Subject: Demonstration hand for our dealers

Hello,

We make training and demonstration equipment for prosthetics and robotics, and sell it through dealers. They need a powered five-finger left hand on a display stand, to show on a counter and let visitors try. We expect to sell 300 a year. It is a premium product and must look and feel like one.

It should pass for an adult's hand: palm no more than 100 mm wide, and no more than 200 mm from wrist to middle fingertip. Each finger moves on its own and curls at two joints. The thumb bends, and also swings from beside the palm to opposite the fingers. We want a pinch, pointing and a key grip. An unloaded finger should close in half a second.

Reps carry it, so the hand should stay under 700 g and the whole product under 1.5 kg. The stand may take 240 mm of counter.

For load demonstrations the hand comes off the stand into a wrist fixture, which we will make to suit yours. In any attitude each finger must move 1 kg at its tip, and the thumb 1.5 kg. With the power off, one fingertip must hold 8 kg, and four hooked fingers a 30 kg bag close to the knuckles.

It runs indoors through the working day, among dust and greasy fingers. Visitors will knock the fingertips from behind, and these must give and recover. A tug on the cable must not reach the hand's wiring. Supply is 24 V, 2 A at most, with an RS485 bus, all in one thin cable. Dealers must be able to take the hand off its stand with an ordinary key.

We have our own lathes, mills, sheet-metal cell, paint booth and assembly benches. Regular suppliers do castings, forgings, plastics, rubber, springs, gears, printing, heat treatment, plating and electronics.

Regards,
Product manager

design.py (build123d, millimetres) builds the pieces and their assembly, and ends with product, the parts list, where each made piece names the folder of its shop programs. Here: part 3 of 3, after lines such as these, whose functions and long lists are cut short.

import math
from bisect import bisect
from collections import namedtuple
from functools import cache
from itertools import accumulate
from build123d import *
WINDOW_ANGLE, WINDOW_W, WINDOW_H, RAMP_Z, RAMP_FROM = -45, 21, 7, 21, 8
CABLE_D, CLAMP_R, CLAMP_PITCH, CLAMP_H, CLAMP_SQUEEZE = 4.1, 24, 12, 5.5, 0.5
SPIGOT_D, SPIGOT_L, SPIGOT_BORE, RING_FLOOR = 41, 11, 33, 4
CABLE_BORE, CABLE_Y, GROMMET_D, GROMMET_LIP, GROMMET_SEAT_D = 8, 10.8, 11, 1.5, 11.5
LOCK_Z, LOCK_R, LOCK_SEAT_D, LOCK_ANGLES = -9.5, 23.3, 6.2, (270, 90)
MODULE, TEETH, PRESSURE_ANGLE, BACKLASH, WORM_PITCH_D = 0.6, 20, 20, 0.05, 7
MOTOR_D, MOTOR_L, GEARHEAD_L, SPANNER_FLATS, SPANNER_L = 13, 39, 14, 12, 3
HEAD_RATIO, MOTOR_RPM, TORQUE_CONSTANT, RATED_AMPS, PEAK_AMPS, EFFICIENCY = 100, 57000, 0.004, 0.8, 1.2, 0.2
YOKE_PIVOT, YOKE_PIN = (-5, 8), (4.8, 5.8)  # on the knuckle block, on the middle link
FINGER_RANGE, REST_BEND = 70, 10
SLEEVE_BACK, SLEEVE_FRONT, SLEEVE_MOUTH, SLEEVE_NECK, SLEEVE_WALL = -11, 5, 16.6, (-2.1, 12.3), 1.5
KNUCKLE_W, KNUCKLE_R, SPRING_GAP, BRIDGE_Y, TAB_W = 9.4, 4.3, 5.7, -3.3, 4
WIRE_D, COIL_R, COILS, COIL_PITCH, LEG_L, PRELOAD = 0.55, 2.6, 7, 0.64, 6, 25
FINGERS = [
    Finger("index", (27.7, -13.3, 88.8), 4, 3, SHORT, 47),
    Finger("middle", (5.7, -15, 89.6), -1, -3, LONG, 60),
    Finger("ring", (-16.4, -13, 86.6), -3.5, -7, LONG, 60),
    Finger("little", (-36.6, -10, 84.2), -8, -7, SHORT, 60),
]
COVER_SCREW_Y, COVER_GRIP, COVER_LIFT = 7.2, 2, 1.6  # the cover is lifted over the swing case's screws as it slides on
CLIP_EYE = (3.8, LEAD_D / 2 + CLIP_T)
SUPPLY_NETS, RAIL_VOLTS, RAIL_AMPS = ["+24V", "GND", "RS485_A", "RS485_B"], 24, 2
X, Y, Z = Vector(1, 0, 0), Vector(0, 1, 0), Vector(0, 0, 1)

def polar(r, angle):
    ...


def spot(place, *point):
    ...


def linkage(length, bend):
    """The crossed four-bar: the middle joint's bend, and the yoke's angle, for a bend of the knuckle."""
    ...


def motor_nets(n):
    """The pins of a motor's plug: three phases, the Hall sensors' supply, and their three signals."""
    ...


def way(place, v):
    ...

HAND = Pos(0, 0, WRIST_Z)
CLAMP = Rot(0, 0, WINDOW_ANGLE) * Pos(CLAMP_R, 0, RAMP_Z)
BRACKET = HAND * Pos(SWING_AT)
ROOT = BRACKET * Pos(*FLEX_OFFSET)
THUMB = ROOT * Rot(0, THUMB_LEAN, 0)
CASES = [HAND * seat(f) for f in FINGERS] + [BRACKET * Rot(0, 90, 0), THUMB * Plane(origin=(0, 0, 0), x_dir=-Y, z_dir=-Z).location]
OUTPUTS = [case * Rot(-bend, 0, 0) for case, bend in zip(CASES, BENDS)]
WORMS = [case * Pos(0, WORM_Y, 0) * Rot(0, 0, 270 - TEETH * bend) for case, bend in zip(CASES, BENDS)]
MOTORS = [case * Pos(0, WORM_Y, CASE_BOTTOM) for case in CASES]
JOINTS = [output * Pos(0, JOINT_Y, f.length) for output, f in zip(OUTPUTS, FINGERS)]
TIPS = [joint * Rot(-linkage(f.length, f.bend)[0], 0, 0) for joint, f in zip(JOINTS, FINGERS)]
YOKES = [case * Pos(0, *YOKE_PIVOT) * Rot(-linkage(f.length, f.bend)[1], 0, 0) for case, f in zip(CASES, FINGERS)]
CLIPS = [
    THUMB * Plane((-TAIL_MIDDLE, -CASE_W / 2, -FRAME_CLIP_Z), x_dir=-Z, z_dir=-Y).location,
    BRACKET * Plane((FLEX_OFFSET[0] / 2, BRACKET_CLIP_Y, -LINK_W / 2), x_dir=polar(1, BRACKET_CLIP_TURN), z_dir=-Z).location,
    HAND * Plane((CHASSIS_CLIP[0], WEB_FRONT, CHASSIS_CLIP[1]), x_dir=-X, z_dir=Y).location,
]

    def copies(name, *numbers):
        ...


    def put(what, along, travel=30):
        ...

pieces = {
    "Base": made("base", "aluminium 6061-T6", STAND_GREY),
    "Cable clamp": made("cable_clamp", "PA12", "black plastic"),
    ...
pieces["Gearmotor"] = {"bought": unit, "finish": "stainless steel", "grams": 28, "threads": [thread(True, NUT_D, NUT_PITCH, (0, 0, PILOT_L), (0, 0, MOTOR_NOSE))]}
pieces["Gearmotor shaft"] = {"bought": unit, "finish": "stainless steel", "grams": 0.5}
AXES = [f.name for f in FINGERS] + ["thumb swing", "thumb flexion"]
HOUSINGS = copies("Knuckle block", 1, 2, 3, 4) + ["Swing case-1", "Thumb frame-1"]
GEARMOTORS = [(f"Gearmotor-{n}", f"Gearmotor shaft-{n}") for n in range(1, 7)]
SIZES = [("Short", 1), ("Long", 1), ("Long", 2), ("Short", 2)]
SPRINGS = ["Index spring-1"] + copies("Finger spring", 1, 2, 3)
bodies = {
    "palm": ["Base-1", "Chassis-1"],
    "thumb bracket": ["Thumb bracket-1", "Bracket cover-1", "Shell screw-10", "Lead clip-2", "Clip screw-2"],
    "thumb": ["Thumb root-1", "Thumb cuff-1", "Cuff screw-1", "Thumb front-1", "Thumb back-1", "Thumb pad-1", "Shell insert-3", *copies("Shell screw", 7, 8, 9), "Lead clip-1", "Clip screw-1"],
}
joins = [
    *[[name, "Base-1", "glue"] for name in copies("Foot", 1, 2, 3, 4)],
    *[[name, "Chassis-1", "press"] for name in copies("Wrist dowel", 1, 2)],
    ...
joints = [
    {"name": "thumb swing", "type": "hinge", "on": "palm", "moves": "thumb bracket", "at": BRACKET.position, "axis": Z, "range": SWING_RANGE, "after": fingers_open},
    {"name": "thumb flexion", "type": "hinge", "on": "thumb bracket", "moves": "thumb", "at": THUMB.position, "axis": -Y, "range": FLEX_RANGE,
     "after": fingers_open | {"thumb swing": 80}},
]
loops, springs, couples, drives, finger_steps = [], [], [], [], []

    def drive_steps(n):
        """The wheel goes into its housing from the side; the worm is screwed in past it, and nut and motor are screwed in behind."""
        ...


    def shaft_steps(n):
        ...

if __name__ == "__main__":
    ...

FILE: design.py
    for n, f in enumerate(FINGERS, 1):
        case, output, joint, tip, (size, k) = CASES[n - 1], OUTPUTS[n - 1], JOINTS[n - 1], TIPS[n - 1], SIZES[n - 1]
        across, sleeve_copy, yoke_copy, bushes = way(case, X), f"{size} sleeve-{k}", f"{size} yoke-{k}", copies("Bush", 2 * n - 1, 2 * n)
        proximal, distal, coupler = f"{f.name} proximal", f"{f.name} distal", f"{f.name} yoke"
        bodies[proximal] = [sleeve_copy, f"Hinge pin-{n}", f"Pin screw-{n}", SPRINGS[n - 1], f"Spring arbor-{n}"]
        bodies[distal] = [f"Middle link-{n}", f"Fingertip-{n}", f"Finger pad-{n}", f"Hinge pin-{n + 4}", f"Pin screw-{n + 4}", *bushes]
        bodies[coupler] = [yoke_copy]
        joins += [[f"Finger pad-{n}", f"Fingertip-{n}", "glue"], [f"Fingertip-{n}", f"Middle link-{n}", "glue"], *[[bush, f"Middle link-{n}", "press"] for bush in bushes]]
        travel = lambda i: [linkage(f.length, bend)[i] - linkage(f.length, f.bend)[i] for bend in (0, FINGER_RANGE)]
        joints += [
            {"name": f.name, "type": "hinge", "on": "palm", "moves": proximal, "at": case.position, "axis": -across, "range": [-f.bend, FINGER_RANGE - f.bend]},
            {"name": f"{f.name} middle joint", "type": "hinge", "on": proximal, "moves": distal, "at": joint.position, "axis": -across, "range": travel(0)},
            {"name": coupler, "type": "hinge", "on": "palm", "moves": coupler, "at": YOKES[n - 1].position, "axis": -across, "range": travel(1)},
        ]
        loops.append({"between": [coupler, distal], "at": spot(tip, 0, *YOKE_PIN), "axis": across})
        leg = (COILS * COIL_PITCH / 2 + 0.3, BRIDGE_Y + WIRE_D / 2, LEG_L - 0.4)
        springs.append({"copy": SPRINGS[n - 1], "from": [proximal, spot(joint, -leg[0], leg[1], -leg[2])], "to": [distal, spot(tip, *leg)]})
        finger_steps += [
            {"group": f.name, "steps": [
                *drive_steps(n),
                put(yoke_copy, way(YOKES[n - 1], Z - Y)), put(f"Yoke pin-{n}", across, 20), put(f"Yoke screw-{n}", -across, 10),
                put(sleeve_copy, way(output, Z + Y * 0.29), 60), *shaft_steps(n),
                {"group": f"{f.name} spring", "steps": [{"put": [f"Spring arbor-{n}"]}, put(SPRINGS[n - 1], across, 10)]}, put(f"@{f.name} spring", way(output, Z), 15),
                {"group": f"{f.name} tip", "steps": [
                    {"put": [f"Middle link-{n}"]}, put(bushes[0], across, 6), put(bushes[1], -across, 6),
                    put(f"Fingertip-{n}", way(tip, Z)), put(f"Finger pad-{n}", way(tip, Y), 15),
                ]},
                put(f"@{f.name} tip", way(tip, Z) + way(output, Z), 25),
                put(copies("Hinge pin", n, n + 4), across, 20), put(copies("Pin screw", n, n + 4), -across, 10),
            ]},
            {"put": [f"@{f.name}"], "path": [way(case, -Y) * 2, way(case, Z) * 60]}, put(copies("Block screw", 3 * n - 2, 3 * n - 1, 3 * n), way(case, Y), 14),
        ]

    for n, axis in enumerate(AXES, 1):
        carrier, driven = "thumb" if n == 6 else "palm", f"{axis} proximal" if n < 5 else "thumb bracket"
        (gearmotor, motor_output), housing, pair = GEARMOTORS[n - 1], HOUSINGS[n - 1], (2 * n - 1, 2 * n)
        near, far = copies("Axle bush", *pair)
        bodies[carrier] += [housing, gearmotor, near, far, *(f"{name}-{n}" for name in ("Gear cover", "Worm bush", "Thrust nut"))]
        bodies[driven] += [f"Output shaft-{n}", f"Worm wheel-{n}", *copies("Pivot screw", *pair)]
        bodies[f"{axis} worm"] = [f"Worm-{n}", motor_output]
        joins += [[name, housing, "press"] for name in (near, f"Worm bush-{n}", f"Gear cover-{n}")] + [[far, f"Gear cover-{n}", "press"]]
        joints.append({"name": f"{axis} worm", "type": "hinge", "on": carrier, "moves": f"{axis} worm", "at": WORMS[n - 1].position, "axis": way(CASES[n - 1], Z)})
        couples.append({"follows": f"{axis} worm", "drive": axis, "ratio": -TEETH, "between": [f"Worm-{n}", f"Worm wheel-{n}"]})
        rated, peak = (round(amps * TORQUE_CONSTANT * HEAD_RATIO * TEETH * EFFICIENCY, 2) for amps in (RATED_AMPS, PEAK_AMPS))
        drives.append({"joint": axis, "by": [gearmotor, motor_output], "rated": rated, "peak": peak, "speed": round(MOTOR_RPM * 6 / (HEAD_RATIO * TEETH))})

    def clip_steps(n):
        return [put(f"{name}-{n}", way(CLIPS[n - 1], Z), 15) for name in ("Lead clip", "Clip screw")]

    back = way(THUMB, X)
    thumb_steps = [
        {"group": "swing drive", "steps": [*drive_steps(5), put("Thumb bracket-1", X + Y), *shaft_steps(5)]},
        {"put": ["@swing drive"]},
        {"group": "flexion drive", "steps": drive_steps(6)},
        put("@flexion drive", X), *shaft_steps(6), *clip_steps(1), *clip_steps(2),
        put("Thumb front-1", -back), put(copies("Shell screw", 7, 8), Y, 15),
        {"group": "thumb back", "steps": [{"put": ["Thumb back-1"]}, put("Shell insert-3", -back, 12)]},
        put("@thumb back", back), put("Shell screw-9", -back, 20), put("Thumb pad-1", -back, 20),
    ]
    hand_steps = [
        {"put": ["Chassis-1"]}, put(copies("Wrist dowel", 1, 2), -Z, 10), {"group": "wrist", "steps": [{"put": ["Wrist ring-1"]}, put("Grommet-1", Z, 8), put("Wrist seal-1", -Z, 12)]},
        put("@wrist", -Z), put(copies("Wrist screw", 1, 2, 3, 4), -Z),
        *finger_steps[:9], put("Controller-1", -X, 75), put(copies("Board screw", 1, 2, 3), -Y), *finger_steps[9:],
        {"put": ["Thenar shell-1"], "path": [Y * 18, X * 40]}, put(copies("Shell screw", 5, 6), Y, 18),
        {"group": "thumb", "steps": thumb_steps}, {"put": ["@thumb"], "path": [Y * 18, X * 90]}, put(copies("Case screw", 1, 2), Y),
        {"put": ["Bracket cover-1"], "path": [Y * COVER_LIFT - X * 5, -X * 20, Y * 40]}, put("Shell screw-10", -Z, 12), *clip_steps(3),
        put("Thumb root-1", back), put("Thumb cuff-1", back), put("Cuff screw-1", Y, 15),
        {"group": "back", "steps": [{"put": ["Back shell-1"]}, put(copies("Shell insert", 1, 2), Y, 15), put("Status window-1", -Y, 15)]},
        put("@back", -Y, 40), put(copies("Shell screw", 1, 2), -Y, 20),
        {"group": "palm", "steps": [{"put": ["Palm shell-1"]}, put("Palm pad-1", Y)]},
        {"put": ["@palm"], "path": [Y * 21, Y * 7 - Z * 9.6, -X * 90]}, put(copies("Shell screw", 3, 4), Y), put(copies("Tie screw", 1, 2), Y, 21),
    ]
    order = [
        {"put": ["Base-1"]}, put(copies("Foot", 1, 2, 3, 4), -Z, 10),
        put("Cable clamp-1", Z), put(copies("Clamp screw", 1, 2), Z), put("Column-1", Z), put(copies("Column screw", 1, 2, 3, 4), Z),
        {"group": "hand", "steps": hand_steps}, put("@hand", Z),
        *[put(f"Lock screw-{n}", (*polar(1, a), 0), 12) for n, a in enumerate(LOCK_ANGLES, 1)],
    ]

    # Rails: 24 V, 2 A at most, from the host's switched supply of 60 W (its switch is the stop) by the stand's cable and the wrist lead to J7, fuse F1 (both 3 A) and shunt R20;
    # 3.3 V, 0.15 A, from U8 for the microcontroller U7, the RS485 port U9 and the Hall sensors.
    # Motors: index, middle, ring, little, thumb swing and thumb flexion hang on the drivers U1 to U6, which chop at 1.2 A: a stalled motor takes 0.2 A of the rail.
    # U7 reads the rail's current from U10, and its voltage, and cuts the duties back to 2 A: six drives at rated torque then run at a third of their speed.
    # Above 2.4 A, U10 turns the drivers off by itself. U7 cuts a motor 0.3 s after its count stands still,
    # and limits its heat by current and time, starting from what the thermistor R13 under the motors reads.
    # Their eight-wire leads plug into J1 to J6 and bring the Hall signals to U7, which commutates. The worms lock, so there are no brakes.
    def motor_lead(n, runs, after="Case screw-2", **holds):
        colours = ("brown", "orange", "yellow", "black", "red", "green", "blue", "grey")
        return {
            "name": f"{AXES[n - 1].capitalize()} lead", "after": after, "holds": holds, "runs": runs,
            "ends": {"motor": {"on": GEARMOTORS[n - 1][0], "by": "lead", "at": spot(MOTORS[n - 1], 0, 0, -MOTOR_L), "out": way(MOTORS[n - 1], -Z), "pitch": 0.75},
                     "plug": {"board": "Controller-1", "ref": f"J{n}", "keyed": "numbered like its socket", "after": "Clip screw-3"}},
            "wires": [[net, f"motor.{k}", f"plug.{k}", f"AWG{30 if k < 4 else 32} flex {colour}", RATED_AMPS if k < 4 else 0.01]
                      for k, (net, colour) in enumerate(zip(motor_nets(n), colours), 1)],
        }

    def clipped(n):
        return {"by": f"Lead clip-{n}", "at": spot(CLIPS[n - 1], 0, *CLIP_EYE), "along": way(CLIPS[n - 1], X), "after": f"Lead clip-{n}"}

    outward = way(CLAMP, X)
    cores = [[net, str(k), str(k), colour, RAIL_AMPS if k < 3 else 0.03] for k, (net, colour) in enumerate(zip(SUPPLY_NETS, ("red", "black", "white", "green")), 1)]
    bus_cable = {"kind": "2x2x0.22 twisted pair cable, black", "d": CABLE_D, "cores": cores}
    grommet = spot(HAND, 0, CABLE_Y, -RING_FLOOR / 2)
    coupling = grommet - Z * 31
    harnesses = [
        *[motor_lead(n, [["motor", length, "plug"]]) for n, length in enumerate((27, 27, 25, 26), 1)],
        motor_lead(5, [["motor", 38, spot(HAND, -38, 0, 51), spot(HAND, -32, 0, 56), spot(HAND, -20, 0, 56), "plug"]]),
        # The thumb's lead stays out of the web: it crosses the flexion axis inside the root, and the swing axis in the cover, under the bracket
        motor_lead(6, [["motor", 41, spot(THUMB, 7, -4, 57), spot(THUMB, 5.5, -7, 50), spot(THUMB, 4, -7, 40), "frame"],
                       {"via": ["frame", 45, spot(ROOT, 2, -10.7, 0), spot(ROOT, -4, -7.8, -8.6), "bracket", 37, spot(BRACKET, -1, -1, -10.8), "chassis"], "cover": "sleeve"},
                       ["chassis", 22, spot(HAND, -12, 0, 33), "plug"]],
                   after="Pivot screw-12", frame=clipped(1), bracket=clipped(2), chassis=clipped(3)),
        {"name": "Wrist lead", "after": "Clip screw-3",
         "ends": {"plug": {"board": "Controller-1", "ref": "J7", "fitted_in_place": True},
                  "jacket": {"by": "strip", "at": grommet + Z * 10, "along": -Z},
                  "coupling": {"by": "JST SM 4", "at": coupling, "out": Z, "row": X, "mates": "Stand cable.coupling", "after": "@hand"}},
         "holds": {"grommet": {"by": "Grommet-1", "at": grommet, "along": -Z}},
         "runs": [["plug", 32, spot(HAND, -12, 4, 23), "jacket", 10, "grommet", 19, "coupling"]],
         "wires": [[net, f"plug.{k}", f"jacket.{k}", f"AWG24 {colour}", amps] for net, k, _, colour, amps in cores],
         "cables": [bus_cable | {"from": "jacket", "to": "coupling"}]},
        # A turn of slack in the column lets the hand be lifted off and unplugged
        {"name": "Stand cable", "after": "Cable clamp-1",
         "ends": {"coupling": {"by": "JST SM 4", "at": coupling, "out": -Z, "row": X, "mates": "Wrist lead.coupling", "after": "@hand"},
                  "host": {"by": "open", "at": spot(CLAMP, 115, 4, CABLE_D / 2 - RAMP_Z), "out": -outward}},
         "holds": {"clamp": {"by": "Cable clamp-1", "at": spot(CLAMP, 0, 0, (CABLE_D - CLAMP_SQUEEZE) / 2), "along": outward}},
         "runs": [["coupling", 142, *[(*polar(r, angle), z) for r, angle, z in ((12, 190, 84), (19, 290, 68), (21, 20, 55), (20, 95, 42), (10, 135, 30), (6, 315, 27))],
                   "clamp", 119, spot(CLAMP, 21, 5, 2.5), spot(CLAMP, 65, 3, -1), "host"]],
         "cables": [bus_cable | {"from": "coupling", "to": "host"}]},
    ]

    def grip(index, others, swing, flexion, seconds):
        bends = {f.name: (others if k else index) - f.bend for k, f in enumerate(FINGERS)}
        return {"move": bends | {"thumb swing": swing, "thumb flexion": flexion}, "seconds": seconds}

    product = {
        "name": "Bionic hand on display stand",
        "yearly": 300,
        "pieces": pieces,
        "bodies": bodies,
        "joins": joins,
        "joints": joints,
        "loops": loops,
        "couples": couples,
        "springs": springs,
        "drives": drives,
        "tools": [*[{"on": f"Finger pad-{n}", "at": spot(tip, 0, 12.5, 35), "payload_kg": 1} for n, tip in enumerate(TIPS, 1)],
                  {"on": "Thumb pad-1", "at": spot(THUMB, -6.8, 0, 67), "payload_kg": 1.5}],
        "harnesses": harnesses,
        "order": order,
        "show": [grip(0, 0, 0, -25, 1), grip(0, 0, 84, -27, 0.7), grip(41, 41, 84, -2, 0.9), grip(0, 0, 45, -27, 0.8),
                 grip(0, 70, 0, -20, 0.9), grip(52, 70, 0, 11, 0.9), grip(48, 60, 0, 0, 0.8)],
        # The locked worm holds 8 kg on one fingertip, open or bent. Open, that is 9.5 N m at the knuckle.
        "spec": {"grams": 1270, "volts": RAIL_VOLTS, "watts": RAIL_VOLTS * RAIL_AMPS,
                 "loads": [*[{"on": f"{size} sleeve-{k}", "newtons": 74, "way": way(output, -Y), "at": spot(output, 0, SLEEVE_FRONT, 22)} for (size, k), output in zip(SIZES[:2], OUTPUTS)],
                           {"joint": "middle", "newton_metres": 9.5}, {"on": "Finger pad-2", "newtons": 78, "way": way(TIPS[1], -Y)}, {"on": "Thumb pad-1", "newtons": 15, "way": back}]},
    }
